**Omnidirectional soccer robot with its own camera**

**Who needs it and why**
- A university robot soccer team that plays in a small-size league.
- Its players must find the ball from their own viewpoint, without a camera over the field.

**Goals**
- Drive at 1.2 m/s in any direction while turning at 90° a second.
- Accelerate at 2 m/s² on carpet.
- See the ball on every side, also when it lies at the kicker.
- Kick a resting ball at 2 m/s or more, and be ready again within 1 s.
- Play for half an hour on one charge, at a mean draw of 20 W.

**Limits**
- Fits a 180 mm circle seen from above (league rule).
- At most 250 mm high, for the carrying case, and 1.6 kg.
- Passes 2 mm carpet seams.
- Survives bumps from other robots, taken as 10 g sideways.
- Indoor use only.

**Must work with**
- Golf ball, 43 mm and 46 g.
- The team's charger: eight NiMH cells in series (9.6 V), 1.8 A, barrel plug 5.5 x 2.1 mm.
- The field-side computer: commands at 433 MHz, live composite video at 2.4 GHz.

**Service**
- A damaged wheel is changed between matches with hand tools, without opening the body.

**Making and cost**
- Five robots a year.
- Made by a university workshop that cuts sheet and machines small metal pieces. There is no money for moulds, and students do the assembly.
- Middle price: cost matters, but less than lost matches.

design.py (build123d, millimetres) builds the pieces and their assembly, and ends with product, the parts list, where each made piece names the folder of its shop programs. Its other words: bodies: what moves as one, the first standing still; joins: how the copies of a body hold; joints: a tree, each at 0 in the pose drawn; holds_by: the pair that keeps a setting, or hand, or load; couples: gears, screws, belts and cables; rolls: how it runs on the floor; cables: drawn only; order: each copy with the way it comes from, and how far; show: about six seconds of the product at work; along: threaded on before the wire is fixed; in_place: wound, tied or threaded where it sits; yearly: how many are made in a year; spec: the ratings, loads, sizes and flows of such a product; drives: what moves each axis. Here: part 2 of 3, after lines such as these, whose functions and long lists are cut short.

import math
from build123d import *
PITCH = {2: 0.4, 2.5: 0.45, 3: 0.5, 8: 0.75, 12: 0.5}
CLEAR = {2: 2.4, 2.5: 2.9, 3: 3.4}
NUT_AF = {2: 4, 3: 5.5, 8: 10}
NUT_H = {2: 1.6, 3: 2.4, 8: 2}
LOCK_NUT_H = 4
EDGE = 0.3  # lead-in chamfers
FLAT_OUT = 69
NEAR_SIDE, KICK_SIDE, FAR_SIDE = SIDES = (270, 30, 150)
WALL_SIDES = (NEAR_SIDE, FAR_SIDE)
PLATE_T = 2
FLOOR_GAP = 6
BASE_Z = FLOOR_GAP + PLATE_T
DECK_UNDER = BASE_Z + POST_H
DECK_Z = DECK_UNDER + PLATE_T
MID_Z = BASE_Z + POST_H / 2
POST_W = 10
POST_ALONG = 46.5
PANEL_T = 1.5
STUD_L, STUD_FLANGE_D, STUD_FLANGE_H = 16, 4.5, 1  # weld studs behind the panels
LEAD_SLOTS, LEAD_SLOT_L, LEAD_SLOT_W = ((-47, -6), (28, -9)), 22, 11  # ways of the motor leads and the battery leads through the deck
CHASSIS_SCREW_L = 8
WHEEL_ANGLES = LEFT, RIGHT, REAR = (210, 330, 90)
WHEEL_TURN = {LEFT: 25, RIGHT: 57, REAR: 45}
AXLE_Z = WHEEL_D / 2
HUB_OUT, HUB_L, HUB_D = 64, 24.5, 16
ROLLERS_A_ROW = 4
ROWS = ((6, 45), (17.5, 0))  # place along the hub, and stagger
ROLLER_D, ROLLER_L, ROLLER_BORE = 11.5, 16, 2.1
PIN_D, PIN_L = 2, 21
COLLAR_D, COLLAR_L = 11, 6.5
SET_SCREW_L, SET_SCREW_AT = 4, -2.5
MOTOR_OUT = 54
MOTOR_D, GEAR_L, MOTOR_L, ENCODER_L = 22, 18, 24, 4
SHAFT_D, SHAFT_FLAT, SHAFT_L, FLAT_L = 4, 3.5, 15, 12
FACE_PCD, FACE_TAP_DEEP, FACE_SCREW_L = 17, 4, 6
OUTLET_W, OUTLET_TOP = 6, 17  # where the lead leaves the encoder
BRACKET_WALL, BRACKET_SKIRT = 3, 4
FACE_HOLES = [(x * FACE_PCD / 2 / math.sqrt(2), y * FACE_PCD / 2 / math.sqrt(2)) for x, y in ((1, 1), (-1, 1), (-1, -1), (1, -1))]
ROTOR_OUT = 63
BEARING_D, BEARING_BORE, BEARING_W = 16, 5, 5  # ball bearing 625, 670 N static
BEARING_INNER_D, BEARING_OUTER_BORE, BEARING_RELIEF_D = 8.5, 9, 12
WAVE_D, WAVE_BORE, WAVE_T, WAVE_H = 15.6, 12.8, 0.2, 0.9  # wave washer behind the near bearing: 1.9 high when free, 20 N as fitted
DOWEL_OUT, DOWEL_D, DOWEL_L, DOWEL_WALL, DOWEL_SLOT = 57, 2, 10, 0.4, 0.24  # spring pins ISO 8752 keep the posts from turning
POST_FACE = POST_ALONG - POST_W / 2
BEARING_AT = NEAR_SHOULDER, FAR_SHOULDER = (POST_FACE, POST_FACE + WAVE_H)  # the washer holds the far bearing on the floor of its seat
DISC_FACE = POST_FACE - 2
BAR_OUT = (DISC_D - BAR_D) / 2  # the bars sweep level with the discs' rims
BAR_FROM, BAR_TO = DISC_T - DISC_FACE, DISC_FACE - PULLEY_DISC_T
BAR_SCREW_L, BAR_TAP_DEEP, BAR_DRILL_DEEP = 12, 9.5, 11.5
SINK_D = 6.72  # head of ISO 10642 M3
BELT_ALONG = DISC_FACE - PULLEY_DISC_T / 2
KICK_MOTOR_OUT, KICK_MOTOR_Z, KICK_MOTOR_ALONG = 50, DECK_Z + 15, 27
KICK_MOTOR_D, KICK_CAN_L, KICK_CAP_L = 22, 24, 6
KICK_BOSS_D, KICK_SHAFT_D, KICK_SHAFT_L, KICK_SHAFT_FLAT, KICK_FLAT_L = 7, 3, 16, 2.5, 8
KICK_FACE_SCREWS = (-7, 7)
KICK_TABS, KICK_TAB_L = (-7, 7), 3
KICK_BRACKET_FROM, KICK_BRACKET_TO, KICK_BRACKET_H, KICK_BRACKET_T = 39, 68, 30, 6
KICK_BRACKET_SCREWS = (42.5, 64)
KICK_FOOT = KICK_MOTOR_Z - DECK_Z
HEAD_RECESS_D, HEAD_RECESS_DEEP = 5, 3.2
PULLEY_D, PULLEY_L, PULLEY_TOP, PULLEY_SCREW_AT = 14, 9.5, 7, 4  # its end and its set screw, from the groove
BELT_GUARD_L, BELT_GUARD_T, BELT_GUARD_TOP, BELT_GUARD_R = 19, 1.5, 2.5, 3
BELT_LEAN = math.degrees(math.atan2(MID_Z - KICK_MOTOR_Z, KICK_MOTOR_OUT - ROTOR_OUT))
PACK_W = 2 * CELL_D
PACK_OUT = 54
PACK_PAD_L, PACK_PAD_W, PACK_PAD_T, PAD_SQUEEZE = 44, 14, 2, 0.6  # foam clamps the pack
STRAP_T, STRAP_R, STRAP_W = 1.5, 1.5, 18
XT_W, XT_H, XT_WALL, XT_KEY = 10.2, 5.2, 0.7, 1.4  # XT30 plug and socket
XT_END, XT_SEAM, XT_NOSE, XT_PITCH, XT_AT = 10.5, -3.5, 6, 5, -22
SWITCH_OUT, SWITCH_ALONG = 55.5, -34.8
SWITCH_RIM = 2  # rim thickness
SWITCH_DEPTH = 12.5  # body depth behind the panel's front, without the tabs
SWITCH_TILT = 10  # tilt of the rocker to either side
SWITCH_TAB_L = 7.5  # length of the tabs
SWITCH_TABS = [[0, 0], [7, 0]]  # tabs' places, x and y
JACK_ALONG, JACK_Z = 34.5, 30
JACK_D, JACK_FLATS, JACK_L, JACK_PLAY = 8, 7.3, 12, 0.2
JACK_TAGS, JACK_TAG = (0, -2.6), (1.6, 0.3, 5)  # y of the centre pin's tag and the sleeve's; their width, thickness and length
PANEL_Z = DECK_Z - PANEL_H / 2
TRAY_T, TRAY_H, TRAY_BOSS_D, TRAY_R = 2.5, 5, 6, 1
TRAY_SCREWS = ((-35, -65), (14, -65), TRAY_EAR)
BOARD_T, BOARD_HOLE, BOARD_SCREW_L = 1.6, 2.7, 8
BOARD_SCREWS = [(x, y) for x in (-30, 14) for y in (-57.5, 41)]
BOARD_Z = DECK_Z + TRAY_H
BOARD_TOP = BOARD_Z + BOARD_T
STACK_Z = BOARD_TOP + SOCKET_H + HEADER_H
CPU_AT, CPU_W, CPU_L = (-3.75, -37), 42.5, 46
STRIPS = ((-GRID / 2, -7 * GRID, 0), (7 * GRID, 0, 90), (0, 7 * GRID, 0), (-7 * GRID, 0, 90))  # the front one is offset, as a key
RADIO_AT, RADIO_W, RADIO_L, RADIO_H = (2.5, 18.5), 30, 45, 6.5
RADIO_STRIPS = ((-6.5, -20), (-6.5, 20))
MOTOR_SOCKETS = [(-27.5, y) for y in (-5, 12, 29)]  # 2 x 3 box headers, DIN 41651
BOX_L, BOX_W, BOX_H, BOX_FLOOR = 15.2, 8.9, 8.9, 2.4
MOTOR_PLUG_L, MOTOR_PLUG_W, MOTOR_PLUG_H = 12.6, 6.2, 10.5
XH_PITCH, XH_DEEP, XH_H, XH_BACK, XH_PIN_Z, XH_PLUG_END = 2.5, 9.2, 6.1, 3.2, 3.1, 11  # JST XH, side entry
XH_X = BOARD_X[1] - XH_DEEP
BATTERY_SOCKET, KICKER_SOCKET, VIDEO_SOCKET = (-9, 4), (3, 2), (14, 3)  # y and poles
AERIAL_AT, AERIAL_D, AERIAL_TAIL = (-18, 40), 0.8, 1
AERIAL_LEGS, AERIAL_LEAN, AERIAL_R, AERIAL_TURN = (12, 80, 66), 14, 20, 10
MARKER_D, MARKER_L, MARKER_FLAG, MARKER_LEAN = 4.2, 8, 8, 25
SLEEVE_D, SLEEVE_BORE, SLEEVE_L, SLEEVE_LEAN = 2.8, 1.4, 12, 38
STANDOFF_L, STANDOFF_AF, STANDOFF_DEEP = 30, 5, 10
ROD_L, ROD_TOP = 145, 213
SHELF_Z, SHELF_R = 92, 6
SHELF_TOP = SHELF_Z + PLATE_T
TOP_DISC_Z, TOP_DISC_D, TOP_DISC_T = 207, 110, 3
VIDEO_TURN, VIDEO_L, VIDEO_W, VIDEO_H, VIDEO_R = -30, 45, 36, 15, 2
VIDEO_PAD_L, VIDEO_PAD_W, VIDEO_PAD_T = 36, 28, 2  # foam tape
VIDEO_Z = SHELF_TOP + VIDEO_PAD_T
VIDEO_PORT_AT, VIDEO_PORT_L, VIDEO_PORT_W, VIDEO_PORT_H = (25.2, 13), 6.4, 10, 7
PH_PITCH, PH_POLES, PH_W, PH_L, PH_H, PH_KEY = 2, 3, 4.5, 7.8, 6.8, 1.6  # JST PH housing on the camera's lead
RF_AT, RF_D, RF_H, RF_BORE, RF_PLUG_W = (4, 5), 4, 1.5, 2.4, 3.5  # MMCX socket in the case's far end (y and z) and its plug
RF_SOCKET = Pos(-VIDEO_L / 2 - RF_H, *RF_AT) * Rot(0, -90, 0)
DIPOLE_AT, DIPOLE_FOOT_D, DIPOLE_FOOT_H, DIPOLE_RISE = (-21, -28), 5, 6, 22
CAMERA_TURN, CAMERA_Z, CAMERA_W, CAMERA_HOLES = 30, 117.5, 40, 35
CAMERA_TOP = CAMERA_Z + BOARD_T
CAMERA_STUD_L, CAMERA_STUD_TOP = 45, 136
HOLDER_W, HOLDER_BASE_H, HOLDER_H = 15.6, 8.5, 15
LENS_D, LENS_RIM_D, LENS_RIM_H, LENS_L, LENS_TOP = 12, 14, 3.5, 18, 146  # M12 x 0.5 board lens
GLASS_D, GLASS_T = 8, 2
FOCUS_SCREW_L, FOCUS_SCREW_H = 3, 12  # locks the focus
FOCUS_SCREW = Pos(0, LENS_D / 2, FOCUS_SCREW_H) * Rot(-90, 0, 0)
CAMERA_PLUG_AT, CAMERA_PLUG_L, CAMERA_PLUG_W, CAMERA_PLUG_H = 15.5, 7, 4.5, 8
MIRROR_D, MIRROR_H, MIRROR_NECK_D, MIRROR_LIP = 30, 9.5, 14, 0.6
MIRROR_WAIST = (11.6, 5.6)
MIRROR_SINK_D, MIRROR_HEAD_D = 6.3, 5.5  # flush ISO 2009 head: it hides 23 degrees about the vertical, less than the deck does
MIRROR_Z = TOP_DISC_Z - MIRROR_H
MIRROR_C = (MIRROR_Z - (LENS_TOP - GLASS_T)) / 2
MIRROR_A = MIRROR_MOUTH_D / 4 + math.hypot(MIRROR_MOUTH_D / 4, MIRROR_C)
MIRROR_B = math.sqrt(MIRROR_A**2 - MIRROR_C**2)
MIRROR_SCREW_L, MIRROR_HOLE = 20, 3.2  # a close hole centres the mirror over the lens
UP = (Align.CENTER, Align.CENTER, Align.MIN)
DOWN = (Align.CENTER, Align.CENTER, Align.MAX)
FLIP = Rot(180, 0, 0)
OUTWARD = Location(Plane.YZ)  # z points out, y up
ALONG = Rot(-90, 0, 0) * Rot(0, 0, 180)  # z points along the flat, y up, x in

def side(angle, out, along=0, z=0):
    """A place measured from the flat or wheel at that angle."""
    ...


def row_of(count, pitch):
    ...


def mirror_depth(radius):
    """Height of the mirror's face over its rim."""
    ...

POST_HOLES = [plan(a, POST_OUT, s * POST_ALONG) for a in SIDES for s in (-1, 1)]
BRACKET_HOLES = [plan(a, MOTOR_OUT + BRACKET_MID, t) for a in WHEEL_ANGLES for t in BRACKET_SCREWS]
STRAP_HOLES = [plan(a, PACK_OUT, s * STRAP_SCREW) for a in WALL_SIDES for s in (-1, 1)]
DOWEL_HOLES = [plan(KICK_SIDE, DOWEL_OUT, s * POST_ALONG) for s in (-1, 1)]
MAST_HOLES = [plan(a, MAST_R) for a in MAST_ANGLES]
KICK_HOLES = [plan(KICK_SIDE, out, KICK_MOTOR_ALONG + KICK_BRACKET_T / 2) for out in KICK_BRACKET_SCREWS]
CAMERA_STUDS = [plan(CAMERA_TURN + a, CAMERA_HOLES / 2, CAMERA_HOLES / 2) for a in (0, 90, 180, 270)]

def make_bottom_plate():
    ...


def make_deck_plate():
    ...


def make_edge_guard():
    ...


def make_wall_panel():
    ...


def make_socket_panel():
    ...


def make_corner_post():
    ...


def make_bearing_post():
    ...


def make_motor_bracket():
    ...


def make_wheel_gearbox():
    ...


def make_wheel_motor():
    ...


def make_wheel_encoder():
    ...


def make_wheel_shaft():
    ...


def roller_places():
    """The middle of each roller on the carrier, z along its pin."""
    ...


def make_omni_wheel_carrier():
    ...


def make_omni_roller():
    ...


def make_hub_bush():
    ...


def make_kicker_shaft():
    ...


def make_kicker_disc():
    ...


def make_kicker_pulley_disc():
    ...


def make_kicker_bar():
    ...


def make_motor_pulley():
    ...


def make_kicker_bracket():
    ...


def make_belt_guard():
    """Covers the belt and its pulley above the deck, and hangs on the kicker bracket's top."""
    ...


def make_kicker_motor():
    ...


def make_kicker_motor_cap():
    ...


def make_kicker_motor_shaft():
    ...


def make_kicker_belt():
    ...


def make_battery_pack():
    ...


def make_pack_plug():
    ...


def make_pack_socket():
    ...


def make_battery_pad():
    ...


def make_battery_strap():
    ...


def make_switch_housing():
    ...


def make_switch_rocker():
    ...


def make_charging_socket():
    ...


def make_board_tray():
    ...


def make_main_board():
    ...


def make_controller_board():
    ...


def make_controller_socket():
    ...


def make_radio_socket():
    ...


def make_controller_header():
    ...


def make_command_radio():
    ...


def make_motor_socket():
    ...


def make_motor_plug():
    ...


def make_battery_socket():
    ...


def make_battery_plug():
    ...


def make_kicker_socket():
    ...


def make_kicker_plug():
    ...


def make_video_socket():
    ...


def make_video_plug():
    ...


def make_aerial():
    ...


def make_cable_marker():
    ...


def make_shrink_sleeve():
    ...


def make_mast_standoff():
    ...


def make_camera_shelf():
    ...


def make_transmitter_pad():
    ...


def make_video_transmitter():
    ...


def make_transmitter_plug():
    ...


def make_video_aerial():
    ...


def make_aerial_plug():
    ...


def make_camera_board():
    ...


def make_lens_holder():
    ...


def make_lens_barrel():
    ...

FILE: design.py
def make_lens_glass():
    with BuildPart() as glass:
        Cylinder(GLASS_D / 2, GLASS_T, align=DOWN)
        fillet(glass.edges().group_by(Axis.Z)[-1], GLASS_T / 2)
    return glass.part


def make_camera_plug():
    with BuildPart() as plug:
        Box(CAMERA_PLUG_W, CAMERA_PLUG_L, CAMERA_PLUG_H, align=UP)
        chamfer(plug.faces().sort_by(Axis.Z)[-1].edges(), EDGE)
    return plug.part


def make_top_disc():
    with BuildPart() as disc:
        Cylinder(TOP_DISC_D / 2, TOP_DISC_T, align=UP)
        Hole(MIRROR_HOLE / 2)
        with Locations(*MAST_HOLES):
            Hole(CLEAR[3] / 2)
    return disc.part


def make_mirror():
    with BuildPart() as bowl:
        with BuildSketch(Plane.XZ):
            with BuildLine():
                back = ThreePointArc((MIRROR_D / 2, MIRROR_LIP), MIRROR_WAIST, (MIRROR_NECK_D / 2, MIRROR_H))
                Polyline(back @ 1, (MIRROR_HOLE / 2, MIRROR_H), (MIRROR_HOLE / 2, 0), (MIRROR_D / 2, 0), back @ 0)
            make_face()
            with Locations((0, -MIRROR_C)):  # the reflecting face
                Ellipse(MIRROR_B, MIRROR_A, mode=Mode.SUBTRACT)
        revolve(axis=Axis.Z)
        with Locations((0, 0, mirror_depth(MIRROR_SINK_D / 2) - 1)):  # countersink
            Cone(MIRROR_SINK_D / 2 + 1, 0, MIRROR_SINK_D / 2 + 1, align=UP, mode=Mode.SUBTRACT)
    return bowl.part


# ---- Standard parts


def slotted_screw(d, length, head_d, head_h):
    with BuildPart(mode=Mode.PRIVATE) as screw:
        Cylinder(d / 2, length, align=DOWN)
        chamfer(screw.edges().group_by(Axis.Z)[0], 0.12 * d)
        Cylinder(head_d / 2, head_h, align=UP)
        fillet(screw.edges().group_by(Axis.Z)[-1], head_h / 4)
        with Locations((0, 0, head_h)):
            Box(head_d, 0.27 * d, 0.45 * head_h, align=DOWN, mode=Mode.SUBTRACT)
    return screw.part


def nut(d):
    with BuildPart(mode=Mode.PRIVATE) as body:
        Cylinder(0.59 * NUT_AF[d], NUT_H[d], align=UP)
        chamfer(body.edges().filter_by(GeomType.CIRCLE), min(0.09 * NUT_AF[d], NUT_H[d] / 4))
        with BuildSketch():
            RegularPolygon(NUT_AF[d] / 2, 6, major_radius=False)
        extrude(amount=NUT_H[d], mode=Mode.INTERSECT)
        Hole(d / 2)
    return body.part


def pin(d, length, align):
    with BuildPart(mode=Mode.PRIVATE) as body:
        Cylinder(d / 2, length, align=align)
        chamfer(body.edges().filter_by(GeomType.CIRCLE), d / 10)
    return body.part


def ring(outside, bore, width):
    with BuildPart(mode=Mode.PRIVATE) as body:
        Cylinder(outside / 2, width, align=UP)
        Hole(bore / 2)
    return body.part


def hex_socket(across_flats, z, depth):
    """A key's socket, sunk from z."""
    with BuildSketch(Plane.XY.offset(z), mode=Mode.PRIVATE) as section:
        RegularPolygon(across_flats / 2, 6, major_radius=False)
    extrude(section.sketch, amount=-depth, mode=Mode.SUBTRACT)


def make_chassis_screw():
    return slotted_screw(3, CHASSIS_SCREW_L, 5.5, 2)


def make_board_screw():
    return slotted_screw(2.5, BOARD_SCREW_L, 5, 1.5)


def make_mirror_screw():
    with BuildPart() as screw:
        Cone(3 / 2, MIRROR_SINK_D / 2, (MIRROR_SINK_D - 3) / 2, align=DOWN)
        Cylinder(MIRROR_HEAD_D / 2, MIRROR_SCREW_L, align=DOWN, mode=Mode.INTERSECT)
        Cylinder(3 / 2, MIRROR_SCREW_L, align=DOWN)
        chamfer(screw.edges().group_by(Axis.Z)[0], EDGE)
        Box(MIRROR_SINK_D, 0.8, 0.7, align=DOWN, mode=Mode.SUBTRACT)
    return screw.part


def cap_screw(d, length, head_d, key):
    with BuildPart(mode=Mode.PRIVATE) as screw:
        Cylinder(d / 2, length, align=DOWN)
        Cylinder(head_d / 2, d, align=UP)
        hex_socket(key, d, 0.55 * d)
    return screw.part


def make_motor_screw():
    return cap_screw(2.5, FACE_SCREW_L, 4.5, 2)


def make_bracket_screw():  # its head, 3 over the floor, lands before a wheel's forks yield
    return cap_screw(3, CHASSIS_SCREW_L, 5.5, 2.5)


def make_bar_screw():
    with BuildPart() as screw:
        Cylinder(3 / 2, BAR_SCREW_L, align=DOWN)
        Cone(3 / 2, SINK_D / 2, (SINK_D - 3) / 2, align=DOWN)
        hex_socket(2, 0, 1.3)
    return screw.part


def grub_screw(d, length, key):
    with BuildPart(mode=Mode.PRIVATE) as screw:
        Cylinder(d / 2, length, align=DOWN)
        chamfer(screw.edges().group_by(Axis.Z)[0], 0.12 * d)
        hex_socket(key, 0, key)
    return screw.part


def make_set_screw():
    return grub_screw(3, SET_SCREW_L, 1.5)


def make_focus_screw():
    return grub_screw(2, FOCUS_SCREW_L, 0.9)


def make_weld_stud():
    with BuildPart() as stud:
        Cylinder(STUD_FLANGE_D / 2, STUD_FLANGE_H, align=UP)
        Cylinder(3 / 2, STUD_L, align=UP)
    return stud.part


def make_steel_nut():
    return nut(3)


def make_brass_nut():
    return nut(3)


def make_camera_nut():
    return nut(2)


def make_socket_nut():
    return nut(JACK_D)


def make_lock_nut():
    with BuildPart() as body:
        add(nut(3))
        Cylinder(NUT_AF[3] / 2 - 0.1, LOCK_NUT_H, align=UP)
        fillet(body.edges().group_by(Axis.Z)[-1], 0.5)
        Hole(3 / 2)
    return body.part


def make_roller_pin():
    return pin(PIN_D, PIN_L, UP)


def make_spring_pin():
    with BuildPart() as body:
        add(pin(DOWEL_D, DOWEL_L, UP))
        Hole(DOWEL_D / 2 - DOWEL_WALL)
        Box(DOWEL_D, DOWEL_SLOT, DOWEL_L, align=(Align.MIN, Align.CENTER, Align.MIN), mode=Mode.SUBTRACT)
    return body.part


def make_mast_rod():
    return pin(3, ROD_L, DOWN)


def make_camera_stud():
    return pin(2, CAMERA_STUD_L, DOWN)


def make_bearing_outer_ring():
    return ring(BEARING_D, BEARING_OUTER_BORE, BEARING_W)


def make_bearing_inner_ring():
    return ring(BEARING_INNER_D, BEARING_BORE, BEARING_W)


def wave(radius):
    """Three waves round a circle."""
    turns, half = [math.radians(a) for a in range(0, 360, 10)], (WAVE_H - WAVE_T) / 2
    return Edge.make_spline([(radius * math.cos(a), radius * math.sin(a), half + half * math.cos(3 * a)) for a in turns], periodic=True)


def make_wave_washer():
    with BuildPart() as washer:
        extrude(Face.make_surface_from_curves(wave(WAVE_BORE / 2), wave(WAVE_D / 2)), amount=WAVE_T, dir=(0, 0, 1))
    return washer.part


# ---- Places

DRIVES = [side(a, MOTOR_OUT, 0, AXLE_Z) * OUTWARD for a in WHEEL_ANGLES]
SHAFTS = [drive * Rot(0, 0, WHEEL_TURN[a]) for drive, a in zip(DRIVES, WHEEL_ANGLES)]
WHEELS = [shaft * Pos(0, 0, HUB_OUT - MOTOR_OUT) for shaft in SHAFTS]
ROLLERS = [wheel * place for wheel in WHEELS for place in roller_places()]
WALL_POSTS = [side(a, FLAT_OUT, s * POST_ALONG, MID_Z) * Rot(0, 90, 0) for a in WALL_SIDES for s in (-1, 1)]
PACKS = [side(a, PACK_OUT, 0, BASE_Z) for a in WALL_SIDES]
ROTOR = side(KICK_SIDE, ROTOR_OUT, 0, MID_Z) * ALONG
ROTOR_ENDS = [ROTOR * FLIP, ROTOR]  # z points to the near end, and to the far end
KICK_MOTOR = side(KICK_SIDE, KICK_MOTOR_OUT, KICK_MOTOR_ALONG, KICK_MOTOR_Z) * ALONG
PULLEY = KICK_MOTOR * Pos(0, 0, BELT_ALONG - KICK_MOTOR_ALONG)
SWITCH = side(FAR_SIDE, SWITCH_OUT, SWITCH_ALONG, DECK_Z)
JACK = side(FAR_SIDE, FLAT_OUT + PANEL_T, JACK_ALONG, JACK_Z) * OUTWARD
CPU_STRIPS = [Pos(*CPU_AT) * Pos(x, y) * Rot(0, 0, turn) for x, y, turn in STRIPS]
VIDEO = Pos(0, 0, VIDEO_Z) * Rot(0, 0, VIDEO_TURN)
VIDEO_PORT = VIDEO * Pos(*VIDEO_PORT_AT, VIDEO_H - 1)
CAMERA = Pos(0, 0, CAMERA_TOP) * Rot(0, 0, CAMERA_TURN)
LEAD_Z = BOARD_TOP + BOX_FLOOR + MOTOR_PLUG_H - 2
MARKER = Pos(-39, MOTOR_SOCKETS[0][1], LEAD_Z - 2.8) * Rot(0, -MARKER_LEAN, 0)
SLEEVE = Pos(24.5, 5, 137) * Rot(0, 90 + SLEEVE_LEAN, 0)

if __name__ == "__main__":
    screw, steel_nut, brass_nut, camera_nut = make_chassis_screw(), make_steel_nut(), make_brass_nut(), make_camera_nut()
    bracket_screw, corner_post, bearing_post, weld_stud = make_bracket_screw(), make_corner_post(), make_bearing_post(), make_weld_stud()
    bracket, gearbox, motor, encoder, shaft = make_motor_bracket(), make_wheel_gearbox(), make_wheel_motor(), make_wheel_encoder(), make_wheel_shaft()
    carrier, roller, roller_pin, bush = make_omni_wheel_carrier(), make_omni_roller(), make_roller_pin(), make_hub_bush()
    motor_screw, set_screw, bar_screw, board_screw = make_motor_screw(), make_set_screw(), make_bar_screw(), make_board_screw()
    spring_pin, bar, outer_ring, inner_ring = make_spring_pin(), make_kicker_bar(), make_bearing_outer_ring(), make_bearing_inner_ring()
    pack, pack_pad, strap = make_battery_pack(), make_battery_pad(), make_battery_strap()
    pack_plug, pack_socket, guard, lock_nut = make_pack_plug(), make_pack_socket(), make_edge_guard(), make_lock_nut()
    cpu_socket, cpu_header, radio_socket = make_controller_socket(), make_controller_header(), make_radio_socket()
    motor_socket, motor_plug = make_motor_socket(), make_motor_plug()
    standoff, rod, camera_stud = make_mast_standoff(), make_mast_rod(), make_camera_stud()
    assembly = Compound(children=[
        Pos(0, 0, FLOOR_GAP) * make_bottom_plate(),  # Bottom plate-1
        Pos(0, 0, DECK_UNDER) * make_deck_plate(),  # Deck plate-1
        *[Pos(*at, DECK_UNDER) * guard for at in LEAD_SLOTS],  # Edge guard
        side(NEAR_SIDE, FLAT_OUT, 0, PANEL_Z) * OUTWARD * make_wall_panel(),  # Wall panel-1
        side(FAR_SIDE, FLAT_OUT, 0, PANEL_Z) * OUTWARD * make_socket_panel(),  # Socket panel-1
        *[place * corner_post for place in WALL_POSTS],  # Corner post
        *[place * FLIP * weld_stud for place in WALL_POSTS],  # Weld stud
        *[place * Pos(0, 0, -POST_W) * FLIP * lock_nut for place in WALL_POSTS],  # Lock nut
        *[Pos(*at, FLOOR_GAP) * FLIP * screw for at in POST_HOLES + STRAP_HOLES],  # Chassis screw
        *[Pos(*at, DECK_Z) * Rot(0, 0, 40 * k) * screw for k, at in enumerate(POST_HOLES)],  # Chassis screw
        *[Pos(*at, DECK_UNDER) * FLIP * screw for at in (*MAST_HOLES, *TRAY_SCREWS, *KICK_HOLES)],  # Chassis screw
        *[Pos(*at, FLOOR_GAP) * FLIP * bracket_screw for at in BRACKET_HOLES],  # Bracket screw, thread lock
        *[drive * bracket for drive in DRIVES],  # Motor bracket
        *[drive * gearbox for drive in DRIVES],  # Wheel gearbox
        *[drive * motor for drive in DRIVES],  # Wheel motor
        *[drive * encoder for drive in DRIVES],  # Wheel encoder
        *[place * shaft for place in SHAFTS],  # Wheel shaft
        *[drive * Pos(*at, BRACKET_WALL) * motor_screw for drive in DRIVES for at in FACE_HOLES],  # Motor screw, thread lock
        *[wheel * carrier for wheel in WHEELS],  # Omni wheel carrier
        *[wheel * bush for wheel in WHEELS],  # Hub bush
        *[wheel * Pos(SHAFT_FLAT - SHAFT_D / 2 + SET_SCREW_L, 0, SET_SCREW_AT) * Rot(0, 90, 0) * set_screw for wheel in WHEELS],  # Set screw, thread lock
        *[place * roller for place in ROLLERS],  # Omni roller
        *[place * Pos(0, 0, -PIN_L / 2) * roller_pin for place in ROLLERS],  # Roller pin
        *[end * Pos(0, 0, POST_FACE) * FLIP * Rot(0, 0, 90) * bearing_post for end in ROTOR_ENDS],  # Bearing post
        *[Pos(*at, FLOOR_GAP) * spring_pin for at in DOWEL_HOLES],  # Spring pin
        *[end * Pos(0, 0, z) * outer_ring for end, z in zip(ROTOR_ENDS, BEARING_AT)],  # Bearing outer ring
        *[end * Pos(0, 0, z) * inner_ring for end, z in zip(ROTOR_ENDS, BEARING_AT)],  # Bearing inner ring
        ROTOR_ENDS[0] * Pos(0, 0, NEAR_SHOULDER + BEARING_W) * make_wave_washer(),  # Wave washer-1
        ROTOR * make_kicker_shaft(),  # Kicker shaft-1
        ROTOR_ENDS[0] * Pos(0, 0, DISC_FACE) * make_kicker_disc(),  # Kicker disc-1
        ROTOR_ENDS[1] * Pos(0, 0, DISC_FACE) * make_kicker_pulley_disc(),  # Kicker pulley disc-1
        *[ROTOR * Pos(s * BAR_OUT, 0, BAR_FROM) * bar for s in (-1, 1)],  # Kicker bar
        *[end * Pos(s * BAR_OUT, 0, DISC_FACE) * bar_screw for end in ROTOR_ENDS for s in (-1, 1)],  # Bar screw, thread lock
        KICK_MOTOR * make_kicker_bracket(),  # Kicker bracket-1
        KICK_MOTOR * make_kicker_motor(),  # Kicker motor-1
        KICK_MOTOR * make_kicker_motor_cap(),  # Kicker motor cap-1
        KICK_MOTOR * make_kicker_motor_shaft(),  # Kicker motor shaft-1
        *[KICK_MOTOR * Pos(0, y, KICK_BRACKET_T - HEAD_RECESS_DEEP) * motor_screw for y in KICK_FACE_SCREWS],  # Motor screw, thread lock
        PULLEY * make_motor_pulley(),  # Motor pulley-1
        PULLEY * Pos(KICK_SHAFT_FLAT - KICK_SHAFT_D / 2 + SET_SCREW_L, 0, PULLEY_SCREW_AT) * Rot(0, 90, 0) * set_screw,  # Set screw, thread lock-4
        PULLEY * Rot(0, 0, BELT_LEAN) * make_kicker_belt(),  # Kicker belt-1
        KICK_MOTOR * make_belt_guard(),  # Belt guard-1
        *[KICK_MOTOR * Location((KICK_MOTOR_OUT - out, KICK_BRACKET_H - KICK_FOOT + BELT_GUARD_TOP, KICK_BRACKET_T / 2), (-90, 0, 0)) * screw for out in KICK_BRACKET_SCREWS],  # Chassis screw
        *[place * pack for place in PACKS],  # Battery pack
        *[place * Pos(0, 0, PACK_W - PAD_SQUEEZE) * pack_pad for place in PACKS],  # Battery pad
        *[place * strap for place in PACKS],  # Battery strap
        *[place * Pos(XT_AT, 0) * pack_plug for place in PACKS],  # Pack plug
        *[place * Pos(XT_AT, 0) * pack_socket for place in PACKS],  # Pack socket
        *[Pos(*at, BASE_Z + STRAP_T) * steel_nut for at in STRAP_HOLES],  # Steel nut
        SWITCH * make_switch_housing(),  # Switch housing-1
        SWITCH * make_switch_rocker(),  # Switch rocker-1
        JACK * make_charging_socket(),  # Charging socket-1
        JACK * Pos(0, 0, -PANEL_T) * FLIP * make_socket_nut(),  # Socket nut-1
        Pos(0, 0, DECK_Z) * make_board_tray(),  # Board tray-1
        *[Pos(*at, DECK_Z + TRAY_T) * steel_nut for at in TRAY_SCREWS],  # Steel nut
        Pos(0, 0, BOARD_Z) * make_main_board(),  # Main board-1
        *[Pos(*at, BOARD_TOP) * board_screw for at in BOARD_SCREWS],  # Board screw
        *[Pos(0, 0, BOARD_TOP) * place * cpu_socket for place in CPU_STRIPS],  # Controller socket
        *[Pos(0, 0, STACK_Z) * place * cpu_header for place in CPU_STRIPS],  # Controller header
        Pos(*CPU_AT, STACK_Z + BOARD_T) * Rot(0, 180, 0) * make_controller_board(),  # Controller board-1
        *[Pos(*RADIO_AT) * Pos(*at, BOARD_TOP) * radio_socket for at in RADIO_STRIPS],  # Radio socket
        Pos(*RADIO_AT, STACK_Z) * make_command_radio(),  # Command radio-1
        *[Pos(*at, BOARD_TOP) * motor_socket for at in MOTOR_SOCKETS],  # Motor socket
        *[Pos(*at, BOARD_TOP + BOX_FLOOR) * motor_plug for at in MOTOR_SOCKETS],  # Motor plug
        Pos(XH_X, BATTERY_SOCKET[0], BOARD_TOP) * make_battery_socket(),  # Battery socket-1
        Pos(XH_X, BATTERY_SOCKET[0], BOARD_TOP) * make_battery_plug(),  # Battery plug-1
        Pos(XH_X, KICKER_SOCKET[0], BOARD_TOP) * make_kicker_socket(),  # Kicker socket-1
        Pos(XH_X, KICKER_SOCKET[0], BOARD_TOP) * make_kicker_plug(),  # Kicker plug-1
        Pos(XH_X, VIDEO_SOCKET[0], BOARD_TOP) * make_video_socket(),  # Video socket-1
        Pos(XH_X, VIDEO_SOCKET[0], BOARD_TOP) * make_video_plug(),  # Video plug-1
        Pos(*AERIAL_AT, BOARD_Z - AERIAL_TAIL) * Rot(0, 0, AERIAL_TURN) * make_aerial(),  # Aerial-1
        MARKER * make_cable_marker(),  # Cable marker-1
        *[Pos(*at, DECK_Z) * standoff for at in MAST_HOLES],  # Mast standoff
        *[Pos(*at, ROD_TOP) * rod for at in MAST_HOLES],  # Mast rod
        *[Pos(*at, z) * brass_nut for z in (SHELF_Z - NUT_H[3], SHELF_TOP, TOP_DISC_Z + TOP_DISC_T) for at in MAST_HOLES],  # Brass nut
        *[Pos(*at, TOP_DISC_Z - NUT_H[3]) * steel_nut for at in MAST_HOLES],  # Steel nut
        Pos(0, 0, SHELF_Z) * make_camera_shelf(),  # Camera shelf-1
        VIDEO * Pos(0, 0, -VIDEO_PAD_T) * make_transmitter_pad(),  # Transmitter pad-1
        VIDEO * make_video_transmitter(),  # Video transmitter-1
        VIDEO_PORT * make_transmitter_plug(),  # Transmitter plug-1
        Pos(*DIPOLE_AT, SHELF_TOP) * make_video_aerial(),  # Video aerial-1
        VIDEO * RF_SOCKET * make_aerial_plug(),  # Aerial plug-1
        *[Pos(*at, CAMERA_STUD_TOP) * camera_stud for at in CAMERA_STUDS],  # Camera stud
        *[Pos(*at, z) * camera_nut for z in (SHELF_TOP, CAMERA_Z - NUT_H[2], CAMERA_TOP) for at in CAMERA_STUDS],  # Camera nut
        CAMERA * Pos(0, 0, -BOARD_T) * make_camera_board(),  # Camera board-1
        CAMERA * make_lens_holder(),  # Lens holder-1
        CAMERA * FOCUS_SCREW * Pos(0, 0, FOCUS_SCREW_L) * make_focus_screw(),  # Focus screw-1
        Pos(0, 0, LENS_TOP) * make_lens_barrel(),  # Lens barrel-1
        Pos(0, 0, LENS_TOP) * make_lens_glass(),  # Lens glass-1
        CAMERA * Pos(CAMERA_PLUG_AT, 0, 0) * make_camera_plug(),  # Camera plug-1
        SLEEVE * make_shrink_sleeve(),  # Shrink sleeve-1
        Pos(0, 0, TOP_DISC_Z) * make_top_disc(),  # Top disc-1
        Pos(0, 0, MIRROR_Z) * make_mirror(),  # Mirror-1
        Pos(0, 0, MIRROR_Z + mirror_depth(MIRROR_SINK_D / 2)) * FLIP * make_mirror_screw(),  # Mirror screw-1
        Pos(0, 0, TOP_DISC_Z + TOP_DISC_T) * brass_nut,  # Brass nut-10
    ])


# ---- The product


def copies(piece, first, last=None):
    return [f"{piece}-{k}" for k in range(first, (last or first) + 1)]


def spot(place, x=0, y=0, z=0):
    return [round(v, 3) for v in (place * Pos(x, y, z)).position]


def way(place, x=0, y=0, z=1):
    return [round(v, 5) for v in (place * Pos(x, y, z)).position - place.position]


def thread(male, d, start, end):
    return {"male": male, "d": d, "pitch": PITCH[d], "from": list(start), "to": list(end)}


def made(folder, material, finish, **more):
    return {"folder": folder, "material": material, "finish": finish, **more}


def bought(name, material, finish, grams, **more):
    return {"bought": name, "material": material, "finish": finish, "grams": grams, **more}


def lead(d, finish, *points):
    """A cable on the chassis through points, each with its heading."""
    return {"d": d, "finish": finish, "through": [["chassis", list(at), list(heading)] for at, heading in points]}


def by_pack(k, at, heading):
    """A cable's point and heading, measured from pack k."""
    return spot(PACKS[k], *at), way(PACKS[k], *heading)


def put(names, heading, travel):
    return {"put": names, "from": list(heading), "travel": travel}


SHEET, BAR = "aluminium 5052-H32", "aluminium 6061-T6"
BLACK = "black anodised"
GEAR_MOTOR = "planetary gear motor 22 mm, 19:1, ball bearings for 50 N side load, coreless 6 V at 9.6 V, 690 rpm, 0.07 N m, with encoder 16 pulses and suppression capacitor"
OMNI_WHEEL = "omni wheel 40 x 24.5, double row, moulded nylon body, 8 rollers with polyurethane tread 85 Shore A, bore 8"
KICKER_MOTOR = "brushed DC motor 22 x 30, 9.6 V, 8000 rpm, 0.005 N m, shaft 3 with flat, with suppression capacitor"
MAIN_SWITCH = "rectangular rocker switch 21 x 15, cut-out 19.2 x 13, 1-pole, 10 A"
BOARD_CAMERA = "CCD colour board camera 40 x 40, 9 to 12 V, 1.2 W, with M12 lens of 6 mm and lead"
PANELS = ("Wall panel-1", "Socket panel-1")
WHEEL_NAMES = ("left omni wheel", "right omni wheel", "rear omni wheel")
ROLLERS_A_WHEEL = len(ROWS) * ROLLERS_A_ROW
ABOVE, BELOW = (0, 0, 1), (0, 0, -1)


def of_wheel(piece, k, count=ROLLERS_A_WHEEL):
    return copies(piece, k * count + 1, (k + 1) * count)


def drive_steps(k):
    """Wheel and drive k are built aside."""
    n, out, back = k + 1, way(DRIVES[k]), way(DRIVES[k], z=-1)
    wheel = [{"put": [f"Omni wheel carrier-{n}", *of_wheel("Omni roller", k), *of_wheel("Roller pin", k)]}, put([f"Hub bush-{n}"], back, 30)]
    return [{"group": f"wheel {n}", "steps": wheel},
            {"group": f"drive {n}", "steps": [
                {"put": [f"Motor bracket-{n}"]},
                put([f"{part}-{n}" for part in ("Wheel gearbox", "Wheel motor", "Wheel encoder", "Wheel shaft")], back, 25),
                put(of_wheel("Motor screw, thread lock", k, len(FACE_HOLES)), out, 20),
                put([f"@wheel {n}"], out, 20),
                put([f"Set screw, thread lock-{n}"], way(WHEELS[k], 1, 0, 0), 20)]}]


def glide(distance):
    """The robot drives along x. Each roller takes its share of the way that lies along its wheel's axle."""
    spins = [-math.degrees(distance * way(wheel)[0] / (ROLLER_D / 2)) / ROLLERS_A_WHEEL for wheel in WHEELS]
    return {"roll": distance, **{f"roller {r + 1}": round(spins[r // ROLLERS_A_WHEEL]) for r in range(len(ROLLERS))}}


def wall_steps(k):
    """A panel, its studs and its two posts are built aside, the far one with the charging socket."""
    inward = way(WALL_POSTS[2 * k], z=-1)
    studs, *posts = [put(of_wheel(piece, k, 2), inward, 20) for piece in ("Weld stud", "Corner post", "Lock nut")]
    socket = [put(["Charging socket-1"], way(JACK), 20), put(["Socket nut-1"], inward, 20)] if WALL_SIDES[k] == FAR_SIDE else []
    return {"group": f"wall {k + 1}", "steps": [{"put": [PANELS[k]]}, studs, *socket, *posts]}


FAR_END, NEAR_END = way(ROTOR), way(ROTOR, z=-1)
XH_NAMES = ("Battery", "Kicker", "Video")
RED, DARK = "#b3201b plastic", "#17171a plastic"
EAST, WEST, NORTH, SOUTH = (1, 0, 0), (-1, 0, 0), (0, 1, 0), (0, -1, 0)
PLUG_X, PLUG_Z = XH_X + XH_PLUG_END, BOARD_TOP + XH_PIN_Z
LEAD_X = MOTOR_SOCKETS[0][0] - MOTOR_PLUG_W / 2
OUTLET_Y, ENCODER_FACE = OUTLET_TOP - 2.5, -GEAR_L - MOTOR_L
PACK_FACE, PLUS_X, MINUS_X = -PACK_W / 2, XT_AT + XT_PITCH / 2, XT_AT - XT_PITCH / 2
KICK_TERMINALS = [(spot(KICK_MOTOR, 1, y, -KICK_CAN_L - KICK_CAP_L - KICK_TAB_L + 1), way(KICK_MOTOR, -1, 0, 0)) for y in KICK_TABS]
TAB_END = -SWITCH_DEPTH - SWITCH_TAB_L
CAMERA_PINS = [spot(CAMERA, CAMERA_PLUG_AT, y, CAMERA_PLUG_H) for y in row_of(PH_POLES, PH_PITCH)]
VIDEO_PINS = [spot(VIDEO_PORT, 0, y, PH_H / 2) for y in row_of(PH_POLES, PH_PITCH)]
JACK_PLUS, JACK_MINUS = [(spot(JACK, 0, y, -JACK_L - JACK_TAG[2]), way(JACK, z=-1)) for y in JACK_TAGS]

product = {
    "name": "Omnidirectional soccer robot",
    "yearly": 5,
    "pieces": {
        "Bottom plate": made("bottom_plate", SHEET, BLACK),
        "Deck plate": made("deck_plate", SHEET, BLACK),
        "Wall panel": made("wall_panel", SHEET, BLACK),
        "Socket panel": made("socket_panel", SHEET, BLACK),
        "Corner post": made("corner_post", BAR, BLACK),
        "Bearing post": made("bearing_post", BAR, BLACK),
        "Motor bracket": made("motor_bracket", BAR, "aluminium"),
        "Hub bush": made("hub_bush", "brass C360", "brass", threads=[thread(False, 3, (SHAFT_D / 2, 0, SET_SCREW_AT), (COLLAR_D / 2, 0, SET_SCREW_AT))]),
        "Kicker shaft": made("kicker_shaft", "stainless steel 303", "stainless steel"),
        "Kicker disc": made("kicker_disc", BAR, "aluminium"),
        "Kicker pulley disc": made("kicker_pulley_disc", BAR, "aluminium"),
        "Kicker bar": made("kicker_bar", "brass C360", "brass"),
        "Motor pulley": made("motor_pulley", "brass C360", "brass", threads=[thread(False, 3, (KICK_SHAFT_D / 2, 0, PULLEY_SCREW_AT), (PULLEY_D / 2, 0, PULLEY_SCREW_AT))]),
        "Kicker bracket": made("kicker_bracket", BAR, BLACK),
        "Belt guard": made("belt_guard", "acetal (POM)", "black plastic"),
        "Battery strap": made("battery_strap", SHEET, "aluminium"),
        "Battery pad": made("battery_pad", "foam", "black foam"),
        "Board tray": made("board_tray", "acetal (POM)", "black plastic"),
        "Main board": made("main_board", "FR4", "#1f6b3a plastic"),
        "Controller board": made("controller_board", "FR4", "#1f6b3a plastic"),
        "Aerial": made("aerial", "brass C260", "brass"),
        "Camera shelf": made("camera_shelf", SHEET, BLACK),
        "Transmitter pad": made("transmitter_pad", "foam", "black foam"),
        "Top disc": made("top_disc", "acetal (POM)", "white plastic"),
        "Mirror": made("mirror", BAR, "#e4e4dc paint", inside="chrome"),  # the face is bare polished aluminium
        "Omni wheel carrier": bought(OMNI_WHEEL, "PA6", "#5c5d61 plastic", 8.5),
        "Omni roller": bought(OMNI_WHEEL, "polyurethane", "#2f3033 rubber", 1.6),
        "Roller pin": bought(OMNI_WHEEL, "stainless steel 303", "stainless steel", 0.5),
        "Wheel gearbox": bought(GEAR_MOTOR, "steel", "steel", 26, threads=[thread(False, 2.5, (*at, 0), (*at, -FACE_TAP_DEEP)) for at in FACE_HOLES]),
        "Wheel motor": bought(GEAR_MOTOR, "steel", "blackened steel", 44),
        "Wheel encoder": bought(GEAR_MOTOR, "PBT-GF30", "black plastic", 2),
        "Wheel shaft": bought(GEAR_MOTOR, "steel C45", "steel", 2),
        "Kicker motor": bought(KICKER_MOTOR, "steel", "brass", 38, threads=[thread(False, 2.5, (0, y, 0), (0, y, -FACE_TAP_DEEP)) for y in KICK_FACE_SCREWS]),
        "Kicker motor cap": bought(KICKER_MOTOR, "PA6", "black plastic", 3),
        "Kicker motor shaft": bought(KICKER_MOTOR, "steel", "steel", 1.1),
        "Kicker belt": bought("round drive belt 2 mm, endless, moulded as O-ring 40 x 2, 132 long, 85 Shore A", "polyurethane", "black rubber", 0.5, flexible=True),
        "Bearing outer ring": {"bought": "BEARING 625"},
        "Bearing inner ring": {"bought": "BEARING 625"},
        "Wave washer": bought("wave spring washer for bearing 625, 15.6 x 12.8 x 0.2, 20 N", "spring steel", "bright steel", 0.1, flexible=True),
        "Battery pack": bought("NiMH battery pack 4 x AA, 4.8 V, 1.8 Ah, shrink sleeve, with PTC fuse 7 A and leads", "steel", "#2f7d4a plastic", 112),
        "Pack plug": bought("XT30 plug, keyed, 15 A", "PA6", "#d8b21e plastic", 0.8),
        "Pack socket": bought("XT30 socket, keyed, 15 A", "PA6", "#d8b21e plastic", 0.8),
        "Edge guard": bought("edge guard strip, U section for 2 mm sheet, 57 long", "rubber", "black rubber", 0.5, flexible=True),
        "Switch housing": bought(MAIN_SWITCH, "PA6", "black plastic", 3),

        "Switch rocker": bought(MAIN_SWITCH, "PA6", "black plastic", 1),
        "Charging socket": bought("DC barrel socket, panel 5.5 x 2.1, M8, insulated, 24 V 3 A, 5000 matings", "PA6-GF30", "black plastic", 1.2, threads=[thread(True, JACK_D, (0, 0, 0), (0, 0, -JACK_L))]),
        "Socket nut": bought("thin panel nut M8x0.75, hexagon 10, 2 thick, brass", "brass", "nickel", 0.6, threads=[thread(False, JACK_D, (0, 0, 0), (0, 0, NUT_H[JACK_D]))]),
        "Controller socket": bought("pin header, female 1x12, 2.54 mm pitch, 5.7 mm high", "PBT-GF30", "black plastic", 0.7),
        "Controller header": bought("pin header 1x12, 2.54 mm pitch, straight", "PBT-GF30", "black plastic", 0.7),
        "Radio socket": bought("pin header, female 1x4, 2.54 mm pitch, 5.7 mm high", "PBT-GF30", "black plastic", 0.25),
        "Command radio": bought("433 MHz FM data transceiver module, 5 V, 25 mA, tin case, for an outside aerial", "steel", "#b9b8aa paint", 12),
        "Motor socket": bought("box header 2x3, 2.54 mm pitch, DIN 41651, 3 A", "PBT-GF30", "#a9a99c plastic", 0.9),
        "Motor plug": bought("keyed plug 2x3, 2.54 mm pitch, DIN 41651, 3 A", "PBT-GF30", "#a9a99c plastic", 0.9),
        **{f"{name} {part}": bought(f"JST XH {kind}, {poles} poles, 3 A a pole", "PA6", "#e6e2d2 plastic", 0.12 * poles)
           for name, (_, poles) in zip(XH_NAMES, (BATTERY_SOCKET, KICKER_SOCKET, VIDEO_SOCKET)) for part, kind in (("socket", "side-entry socket"), ("plug", "crimp plug"))},
        "Cable marker": bought("cable marker tag with flag, for 3 mm cable", "PA6", "white plastic", 0.1),
        "Shrink sleeve": bought("heat-shrink sleeve 2.4 mm, a tag on the cable", "PVC", "#dcd8b8 plastic", 0.05),
        "Mast standoff": bought("hexagon standoff M3 x 30, female-female, 5 across flats, nickel-plated brass", "brass", "nickel", 4.5,
                                threads=[thread(False, 3, (0, 0, 0), (0, 0, STANDOFF_DEEP)), thread(False, 3, (0, 0, STANDOFF_L), (0, 0, STANDOFF_L - STANDOFF_DEEP))]),
        "Video transmitter": bought("2.4 GHz video transmitter module, 9 to 12 V, 1 W, cased, with supply leads, JST PH camera socket and MMCX aerial socket", "ABS", "#303134 plastic", 28),
        "Transmitter plug": bought(f"JST PH crimp plug, {PH_POLES} poles, 2 mm pitch, keyed, 2 A", "PA6", "#232538 plastic", 0.3),
        "Video aerial": bought("2.4 GHz half-wave sleeve dipole, 54 long, on a turning nylon foot with M2 stud, with 50 ohm coaxial lead", "PA6", "#77787a plastic", 1.5,
                               threads=[thread(True, 2, (0, 0, 0), (0, 0, -PLATE_T))]),
        "Aerial plug": bought("MMCX right-angle plug, 50 ohm, crimped on the coaxial lead", "brass", "brass", 0.4),
        "Camera board": bought(BOARD_CAMERA, "FR4", "#4d6f5a plastic", 9),
        "Lens holder": bought(BOARD_CAMERA, "ABS", "#2a2a2c plastic", 2,
                              threads=[thread(False, LENS_D, (0, 0, 0), (0, 0, HOLDER_H)), thread(False, 2, spot(FOCUS_SCREW), spot(FOCUS_SCREW, z=(HOLDER_W - LENS_D) / 2))]),
        "Lens barrel": bought(BOARD_CAMERA, "aluminium", "#2a2a2c plastic", 4, threads=[thread(True, LENS_D, (0, 0, -LENS_RIM_H), (0, 0, -LENS_L))]),
        "Lens glass": bought(BOARD_CAMERA, "glass", "clear", 0.3),
        "Camera plug": bought(BOARD_CAMERA, "PA6", "#e6e2d2 plastic", 0.3),
        "Chassis screw": bought("slotted cheese head screw ISO 1207 M3 x 8, brass, thread lock", "brass", "brass", 0.8, threads=[thread(True, 3, (0, 0, 0), (0, 0, -CHASSIS_SCREW_L))]),
        "Board screw": bought("slotted pan head screw ISO 1580 M2.5 x 8, brass", "brass", "brass", 0.5, threads=[thread(True, 2.5, (0, 0, 0), (0, 0, -BOARD_SCREW_L))]),
        "Mirror screw": bought("slotted countersunk screw ISO 2009 M3 x 20, brass, thread lock", "brass", "brass", 1.2, threads=[thread(True, 3, (0, 0, (3 - MIRROR_SINK_D) / 2), (0, 0, -MIRROR_SCREW_L))]),
        "Weld stud": bought("weld stud M3 x 16, ISO 13918 PT, aluminium AlMg3", SHEET, "aluminium", 0.3, threads=[thread(True, 3, (0, 0, 2), (0, 0, STUD_L))]),
        "Motor screw, thread lock": {"bought": f"ISO4762 M2.5x{FACE_SCREW_L}"},
        "Bracket screw, thread lock": {"bought": f"ISO4762 M3x{CHASSIS_SCREW_L}"},
        "Bar screw, thread lock": {"bought": f"ISO10642 M3x{BAR_SCREW_L}", "finish": "brass"},
        "Set screw, thread lock": {"bought": f"ISO4026 M3x{SET_SCREW_L}"},
        "Focus screw": {"bought": f"ISO4026 M2x{FOCUS_SCREW_L}"},
        "Steel nut": {"bought": "ISO4032 M3"},
        "Lock nut": {"bought": "ISO10511 M3"},
        "Brass nut": {"bought": "ISO4032 M3", "finish": "brass"},
        "Camera nut": {"bought": "ISO4032 M2"},
        "Spring pin": bought(f"slotted spring pin ISO 8752 {DOWEL_D} x {DOWEL_L}, heavy duty, 2.82 kN", "spring steel", "blackened steel", 0.15, flexible=True),
        "Mast rod": {"bought": f"ROD M3x{ROD_L}"},  # class 8.8
        "Camera stud": {"bought": f"ROD M2x{CAMERA_STUD_L}"},
    },
    "bodies": {
        "chassis": ["Bottom plate-1"],
        **{name: [f"{piece}-{k + 1}" for piece in ("Wheel shaft", "Omni wheel carrier", "Hub bush", "Set screw, thread lock")] + of_wheel("Roller pin", k) for k, name in enumerate(WHEEL_NAMES)},
        **{f"roller {r + 1}": [f"Omni roller-{r + 1}"] for r in range(len(ROLLERS))},
        "kicker": ["Kicker shaft-1", "Kicker disc-1", "Kicker pulley disc-1", *copies("Kicker bar", 1, 2), *copies("Bar screw, thread lock", 1, 4), *copies("Bearing inner ring", 1, 2)],
        "motor pulley": ["Kicker motor shaft-1", "Motor pulley-1", "Set screw, thread lock-4"],
        "switch": ["Switch rocker-1"],
    },
    "joins": [
        *[[f"Weld stud-{k + 1}", PANELS[k // 2], "weld"] for k in range(len(WALL_POSTS))],
        *[[f"Hub bush-{n}", f"Omni wheel carrier-{n}", "press"] for n in (1, 2, 3)],
        *[[f"Bearing inner ring-{n}", "Kicker shaft-1", "press"] for n in (1, 2)],
        *[[f"Spring pin-{n}", seat, "press"] for n in (1, 2) for seat in (f"Bearing post-{n}", "Bottom plate-1")],
        ["Kicker pulley disc-1", "Kicker shaft-1", "press"],
        *[[f"Battery pad-{n}", f"Battery strap-{n}", "glue"] for n in (1, 2)],
        *[[f"Pack socket-{n}", "Bottom plate-1", "rests"] for n in (1, 2)],  # their leads keep them there
        ["Switch housing-1", "Deck plate-1", "snap"],
        *[[socket, "Main board-1", "solder"] for socket in (*copies("Controller socket", 1, 4), *copies("Radio socket", 1, 2), *copies("Motor socket", 1, 3), *[f"{name} socket-1" for name in XH_NAMES], "Aerial-1")],
        # Plugs and pin strips hold by their contact springs and come apart by hand
        *[[f"Pack plug-{n}", f"Pack socket-{n}", "press"] for n in (1, 2)],
        *[[f"Controller header-{n}", other, how] for n in (1, 2, 3, 4) for other, how in (("Controller board-1", "solder"), (f"Controller socket-{n}", "press"))],
        *[["Command radio-1", f"Radio socket-{n}", "press"] for n in (1, 2)],
        *[[f"Motor plug-{n}", f"Motor socket-{n}", "press"] for n in (1, 2, 3)],
        *[[f"{name} plug-1", f"{name} socket-1", "press"] for name in XH_NAMES],
        ["Transmitter pad-1", "Camera shelf-1", "glue"],
        ["Video transmitter-1", "Transmitter pad-1", "glue"],
        *[[plug, "Video transmitter-1", "press"] for plug in ("Transmitter plug-1", "Aerial plug-1")],
        ["Lens holder-1", "Camera board-1", "glue"],
        ["Lens glass-1", "Lens barrel-1", "glue"],
        ["Camera plug-1", "Camera board-1", "solder"],
    ],
    "joints": [
        *[{"name": name, "type": "hinge", "on": "chassis", "moves": name, "at": spot(wheel, z=HUB_L / 2), "axis": way(wheel)} for name, wheel in zip(WHEEL_NAMES, WHEELS)],
        *[{"name": f"roller {r + 1}", "type": "hinge", "on": WHEEL_NAMES[r // ROLLERS_A_WHEEL], "moves": f"roller {r + 1}", "at": spot(place), "axis": way(place)} for r, place in enumerate(ROLLERS)],
        {"name": "kicker", "type": "hinge", "on": "chassis", "moves": "kicker", "at": spot(ROTOR), "axis": FAR_END},
        {"name": "kicker motor", "type": "hinge", "on": "chassis", "moves": "motor pulley", "at": spot(PULLEY), "axis": FAR_END},
        {"name": "switch", "type": "hinge", "on": "chassis", "moves": "switch", "at": spot(SWITCH, z=SWITCH_RIM / 2), "axis": way(SWITCH, 0, 1, 0), "range": [0, 2 * SWITCH_TILT], "holds_by": ["Switch rocker-1", "Switch housing-1"]},
    ],
    "couples": [{"follows": "kicker motor", "drive": "kicker", "between": ["Motor pulley-1", "Kicker pulley disc-1"], "belt": "Kicker belt-1"}],
    "drives": [
        *[{"joint": name, "by": [f"Wheel gearbox-{k + 1}", f"Wheel shaft-{k + 1}"], "rated": 0.07, "peak": 0.13, "speed": 4140} for k, name in enumerate(WHEEL_NAMES)],
        {"joint": "kicker", "by": ["Kicker motor-1", "Kicker motor shaft-1"], "rated": 0.011, "peak": 0.025, "speed": 20000},  # at the rotor, after the belt's 2.4:1
    ],
    "rolls": {"along": [1, 0, 0], "wheels": [[name, *of_wheel("Omni roller", k)] for k, name in enumerate(WHEEL_NAMES)]},
    # Rails
    #   9.6 V, 2 A mean and 5.9 A peak: two NiMH packs in series, each with its PTC fuse and XT30 plug; main switch; battery plug; 6 A fuse on the main board.
    #     The packs stay in. A charger for 8 NiMH cells (1.8 A, one hour) takes the socket in the far wall, which lies across the packs, ahead of the switch: charge with the switch off.
    #     A worn pack slides out sideways once its wall and two posts are off (four screws).
    #     The switch cuts every drive. Stopping them when commands cease is left to the controller's program, which is not part of this design
    #   5 V, 0.12 A: NCP1117 on the main board, in regulation down to 6.1 V, for the controller, the command radio and the three encoders.
    #     Under 4.6 V an MC34064 holds the controller in reset, and the bridges coast.
    #   11.4 V, 0.2 A: 1 A fuse, MT3608 step-up converter, choke and capacitor on the main board, for the video transmitter and the camera; it holds when the packs sag to 6.5 V.
    #   12 V for programming the flash: from the BDM pod, by pin 5 of the 2 x 3 debug port to VFP, which a diode otherwise holds at the 5 V rail.
    # Loads and inputs
    #   Left, right and rear motor: bridges U1, U2 and U3 (DRV8871, limited to 1.36 A), by one six-core lead each from motor plugs 1, 2 and 3.
    #   Their encoders: 5 V, ground and two channels in the same leads, to timer inputs PT0 to PT5 of the controller.
    #   Kicker motor: bridge U4 (limited to 1.36 A), by a red and a black lead from the kicker plug.
    #     A PTC fuse (holds 0.6 A, trips at 1.2 A) lets the run-up pass and cuts off a jammed rotor; input PAD1 of the controller sees it trip.
    #   Video transmitter: its own red and black leads to the video plug, and a coaxial lead to the dipole. Camera: supply, ground and video through the transmitter's plug.
    "cables": [
        lead(3, "#2a1a1c rubber", ((LEAD_X, MOTOR_SOCKETS[0][1], LEAD_Z), WEST), *[(spot(MARKER, s * MARKER_L / 2), way(MARKER, -1, 0, 0)) for s in (1, -1)],  # left motor and encoder
             ((-48.5, -9.5, 49), (0.05, -0.45, -1)), ((-37.5, -14, 35.5), (1, -0.1, 0)), (spot(DRIVES[0], 0, OUTLET_Y, ENCODER_FACE), way(DRIVES[0], z=-1))),
        lead(3, "#17171a rubber", ((LEAD_X, MOTOR_SOCKETS[1][1], LEAD_Z), WEST), ((-46, 6, 62), (-0.7, -0.55, -0.4)), ((-49, -4.5, 48.5), (0.45, -0.3, -0.85)),  # right motor and encoder
             ((-36, -7.5, 36), EAST), ((-10, 2.5, 34.5), EAST), (spot(DRIVES[1], 0, OUTLET_Y, ENCODER_FACE - ENCODER_L), way(DRIVES[1]))),
        lead(3, "#17171a rubber", ((LEAD_X, MOTOR_SOCKETS[2][1], LEAD_Z), WEST), ((-46, 20, 64.5), (-0.65, -0.75, -0.1)), ((-54.5, 5, 55.5), (0.1, -0.6, -0.8)),  # rear motor and encoder
             ((-47, -1.3, 45), (0.5, -0.2, -0.8)), ((-33, 0, 37), (1, 0.35, -0.15)), (spot(DRIVES[2], OUTLET_W / 2, OUTLET_Y, ENCODER_FACE - ENCODER_L / 2), EAST)),
        *[lead(1.5, colour, by_pack(k, (PACK_FACE, *root), (-1, -0.4, 0)), by_pack(k, (x, XT_END, XT_H / 2), SOUTH))
          for k in (0, 1) for colour, root, x in ((RED, (20, 7.5), PLUS_X), (DARK, (23, 12), MINUS_X))],
        lead(1.5, RED, by_pack(1, (PLUS_X, -XT_END, XT_H / 2), SOUTH), by_pack(1, (-18.5, -24, 5), (0.2, -1, 0.2)), by_pack(1, (-9, -35, 9), EAST),  # far pack's plus to the switch
             by_pack(1, (2, -35, 10), (1, 0, 0.25)), (spot(SWITCH, *SWITCH_TABS[1], TAB_END), ABOVE)),
        lead(1.5, RED, (spot(SWITCH, -0.4, 0, TAB_END + 2), way(SWITCH, -1, 0, 0)), ((-17, 45, 35), (0.5, -0.75, 0.45)), ((0, 22, 40), (0.7, -0.7, 0)),  # switch to the battery plug
             ((24, -2.5, 38), (0.7, -0.7, 0)), ((30.5, -11, 47), ABOVE), ((PLUG_X, BATTERY_SOCKET[0] - XH_PITCH, PLUG_Z), WEST)),
        lead(1.5, DARK, by_pack(1, (MINUS_X, -XT_END, XT_H / 2), SOUTH), by_pack(1, (-30, -15.5, XT_H / 2), WEST), by_pack(1, (-46, 0, 4), (-1, 0.3, 0)),  # link between the packs
             by_pack(0, (-46, 0, 4), (1, -0.3, 0)), by_pack(0, (-27, -18, XT_H / 2), EAST), by_pack(0, (PLUS_X, -XT_END, XT_H / 2), NORTH)),
        lead(1.5, DARK, by_pack(0, (MINUS_X, -XT_END, XT_H / 2), SOUTH), by_pack(0, (-25.5, -16, 9), ABOVE), by_pack(0, (-27, -2, 21), (0, 1, 0.3)),  # near pack's minus to the battery plug
             ((20, -20, 37), (0.6, 0.7, 0.35)), ((26.5, -8, 47), (0.1, 0.35, 1)), ((PLUG_X, BATTERY_SOCKET[0] + XH_PITCH, PLUG_Z), WEST)),
        lead(1.3, RED, JACK_PLUS, by_pack(1, (-13, 31, 21), (-1, -0.8, -0.1)), by_pack(1, (-21, 12, 18), SOUTH),  # charging socket to the far pack's plus
             by_pack(1, (-21, -11, 16), (0, -1, -0.3)), by_pack(1, (-20.5, -17, 9), BELOW), by_pack(1, (PLUS_X, -XT_END, XT_H / 2), (0, 1, -0.5))),
        lead(1.3, DARK, JACK_MINUS, ((-50, -10.5, 30), (0.6, -0.55, 0.55)), ((-40, -23, 34), (0.6, -0.8, 0)), ((-29, -31, 24), (0.5, -0.1, -0.85)),  # charging socket to the near pack's minus
             by_pack(0, (MINUS_X, -XT_END, XT_H / 2), NORTH)),
        lead(1.3, RED, ((PLUG_X, KICKER_SOCKET[0] - XH_PITCH / 2, PLUG_Z), EAST), ((31, -4, 50), (0.95, -0.1, -0.2)), ((40, 6, 51), (0, 1, 0.25)), KICK_TERMINALS[0]),  # kicker motor
        lead(1.3, DARK, ((PLUG_X, KICKER_SOCKET[0] + XH_PITCH / 2, PLUG_Z), EAST), ((31, 0, 52), (0.95, 0, 0)), ((38, 10, 62), (0.05, 0.7, 0.7)), KICK_TERMINALS[1]),
        lead(1.3, RED, ((PLUG_X, VIDEO_SOCKET[0] - XH_PITCH, PLUG_Z), EAST), ((33, 5, 69), (0.2, -0.1, 1)), ((37, 3, 92), (-0.1, 0, 1)),  # supply of the video transmitter
             (spot(VIDEO_PORT, 0, -1, -VIDEO_PORT_H), (-0.6, -0.3, 0.75))),
        lead(1.3, DARK, ((PLUG_X, VIDEO_SOCKET[0] + XH_PITCH, PLUG_Z), EAST), ((33.5, 9, 68), (0.35, -0.25, 1)), ((37.5, 5, 92), (-0.1, -0.1, 1)),
             (spot(VIDEO_PORT, 0, 2, -VIDEO_PORT_H), (-0.6, -0.3, 0.75))),
        lead(1.3, RED, (CAMERA_PINS[0], (0.15, 0, 1)), ((17.5, 5.5, 136), (0.65, -0.05, 0.75)), *[(spot(SLEEVE, z=z), way(SLEEVE)) for z in (0, SLEEVE_L)], ((37, 0, 122), (-0.3, -0.4, -1)),  # camera: supply
             (VIDEO_PINS[0], (-0.55, -0.1, -0.85))),
        lead(1, "#2a56a8 plastic", (CAMERA_PINS[1], (0.15, 0, 1)), ((21, 9, 133.5), EAST), ((33.5, 4.5, 123), (0, -0.4, -1)),  # camera: ground
             (VIDEO_PINS[1], (-0.4, -0.3, -0.85))),
        lead(1, "#d8b63c plastic", (CAMERA_PINS[2], (0.4, 0, 1)), ((20, 8.5, 130.5), (1, -0.2, 0)), ((29.5, 3, 122), (0.1, -0.25, -1)),  # camera: video
             (VIDEO_PINS[2], BELOW)),
        lead(1.1, "#77787a plastic", (spot(VIDEO * RF_SOCKET, 0, -RF_PLUG_W / 2, RF_PLUG_W / 2), way(VIDEO, 0, -1, 0)), (spot(VIDEO, -26.5, -12, 2), way(VIDEO, 0, -1, -0.2)),  # coaxial lead to the dipole
             ((-29.5, -9, 96), (0.3, -1, 0)), ((DIPOLE_AT[0], DIPOLE_AT[1] + DIPOLE_FOOT_D / 2, SHELF_TOP + DIPOLE_FOOT_H / 3), (0.3, -1, 0))),
    ],
    "order": [
        {"put": ["Bottom plate-1"]},
        *[step for k in range(len(DRIVES)) for step in (*drive_steps(k), put([f"@drive {k + 1}"], ABOVE, 50))],
        put(copies("Bracket screw, thread lock", 1, 6), BELOW, 10),
        {"group": "rotor", "steps": [
            {"put": ["Kicker shaft-1"]},
            put(["Kicker pulley disc-1"], FAR_END, 15),
            put(copies("Kicker bar", 1, 2), NEAR_END, 85),
            put(copies("Bar screw, thread lock", 3, 4), FAR_END, 20),
            put(["Kicker disc-1"], NEAR_END, 15),
            put(copies("Bar screw, thread lock", 1, 2), NEAR_END, 20),
            *[put([f"Bearing outer ring-{n}", f"Bearing inner ring-{n}"], end, 10) for n, end in ((1, NEAR_END), (2, FAR_END))],
            {"put": ["Kicker belt-1"], "in_place": "wound"},  # looped on its disc before the post; it is stretched over the motor's pulley once the deck is on
            put(["Wave washer-1"], NEAR_END, 10),
            *[put([f"Bearing post-{n}"], end, 10) for n, end in ((1, NEAR_END), (2, FAR_END))],
            put(copies("Spring pin", 1, 2), BELOW, 12)]},
        put(["@rotor"], ABOVE, 50),  # the pins find the plate's holes and set the posts' distance
        put(copies("Chassis screw", 3, 4), BELOW, 10),
        *[step for n in (1, 2) for step in (
            put([f"Battery pack-{n}"], ABOVE, 50),
            {"group": f"strap {n}", "steps": [{"put": [f"Battery strap-{n}"]}, put([f"Battery pad-{n}"], BELOW, 35)]},
            put([f"@strap {n}"], ABOVE, 50))],
        put(copies("Chassis screw", 7, 10), BELOW, 10),
        put(copies("Steel nut", 1, 4), ABOVE, 40),
        put(copies("Pack socket", 1, 2), ABOVE, 40),
        *[put([f"Pack plug-{k + 1}"], way(place, 0, 1, 0), 8) for k, place in enumerate(PACKS)],
        *[step for k in range(len(WALL_SIDES)) for step in (wall_steps(k), put([f"@wall {k + 1}"], ABOVE, 50))],
        put([*copies("Chassis screw", 1, 2), *copies("Chassis screw", 5, 6)], BELOW, 10),
        {"group": "kicker motor", "steps": [
            {"put": ["Kicker bracket-1"]},
            put(["Kicker motor-1", "Kicker motor cap-1", "Kicker motor shaft-1"], NEAR_END, 20),
            put(copies("Motor screw, thread lock", 13, 14), FAR_END, 15),
            put(["Motor pulley-1"], FAR_END, 15),
            put(["Set screw, thread lock-4"], way(PULLEY, 1, 0, 0), 10)]},
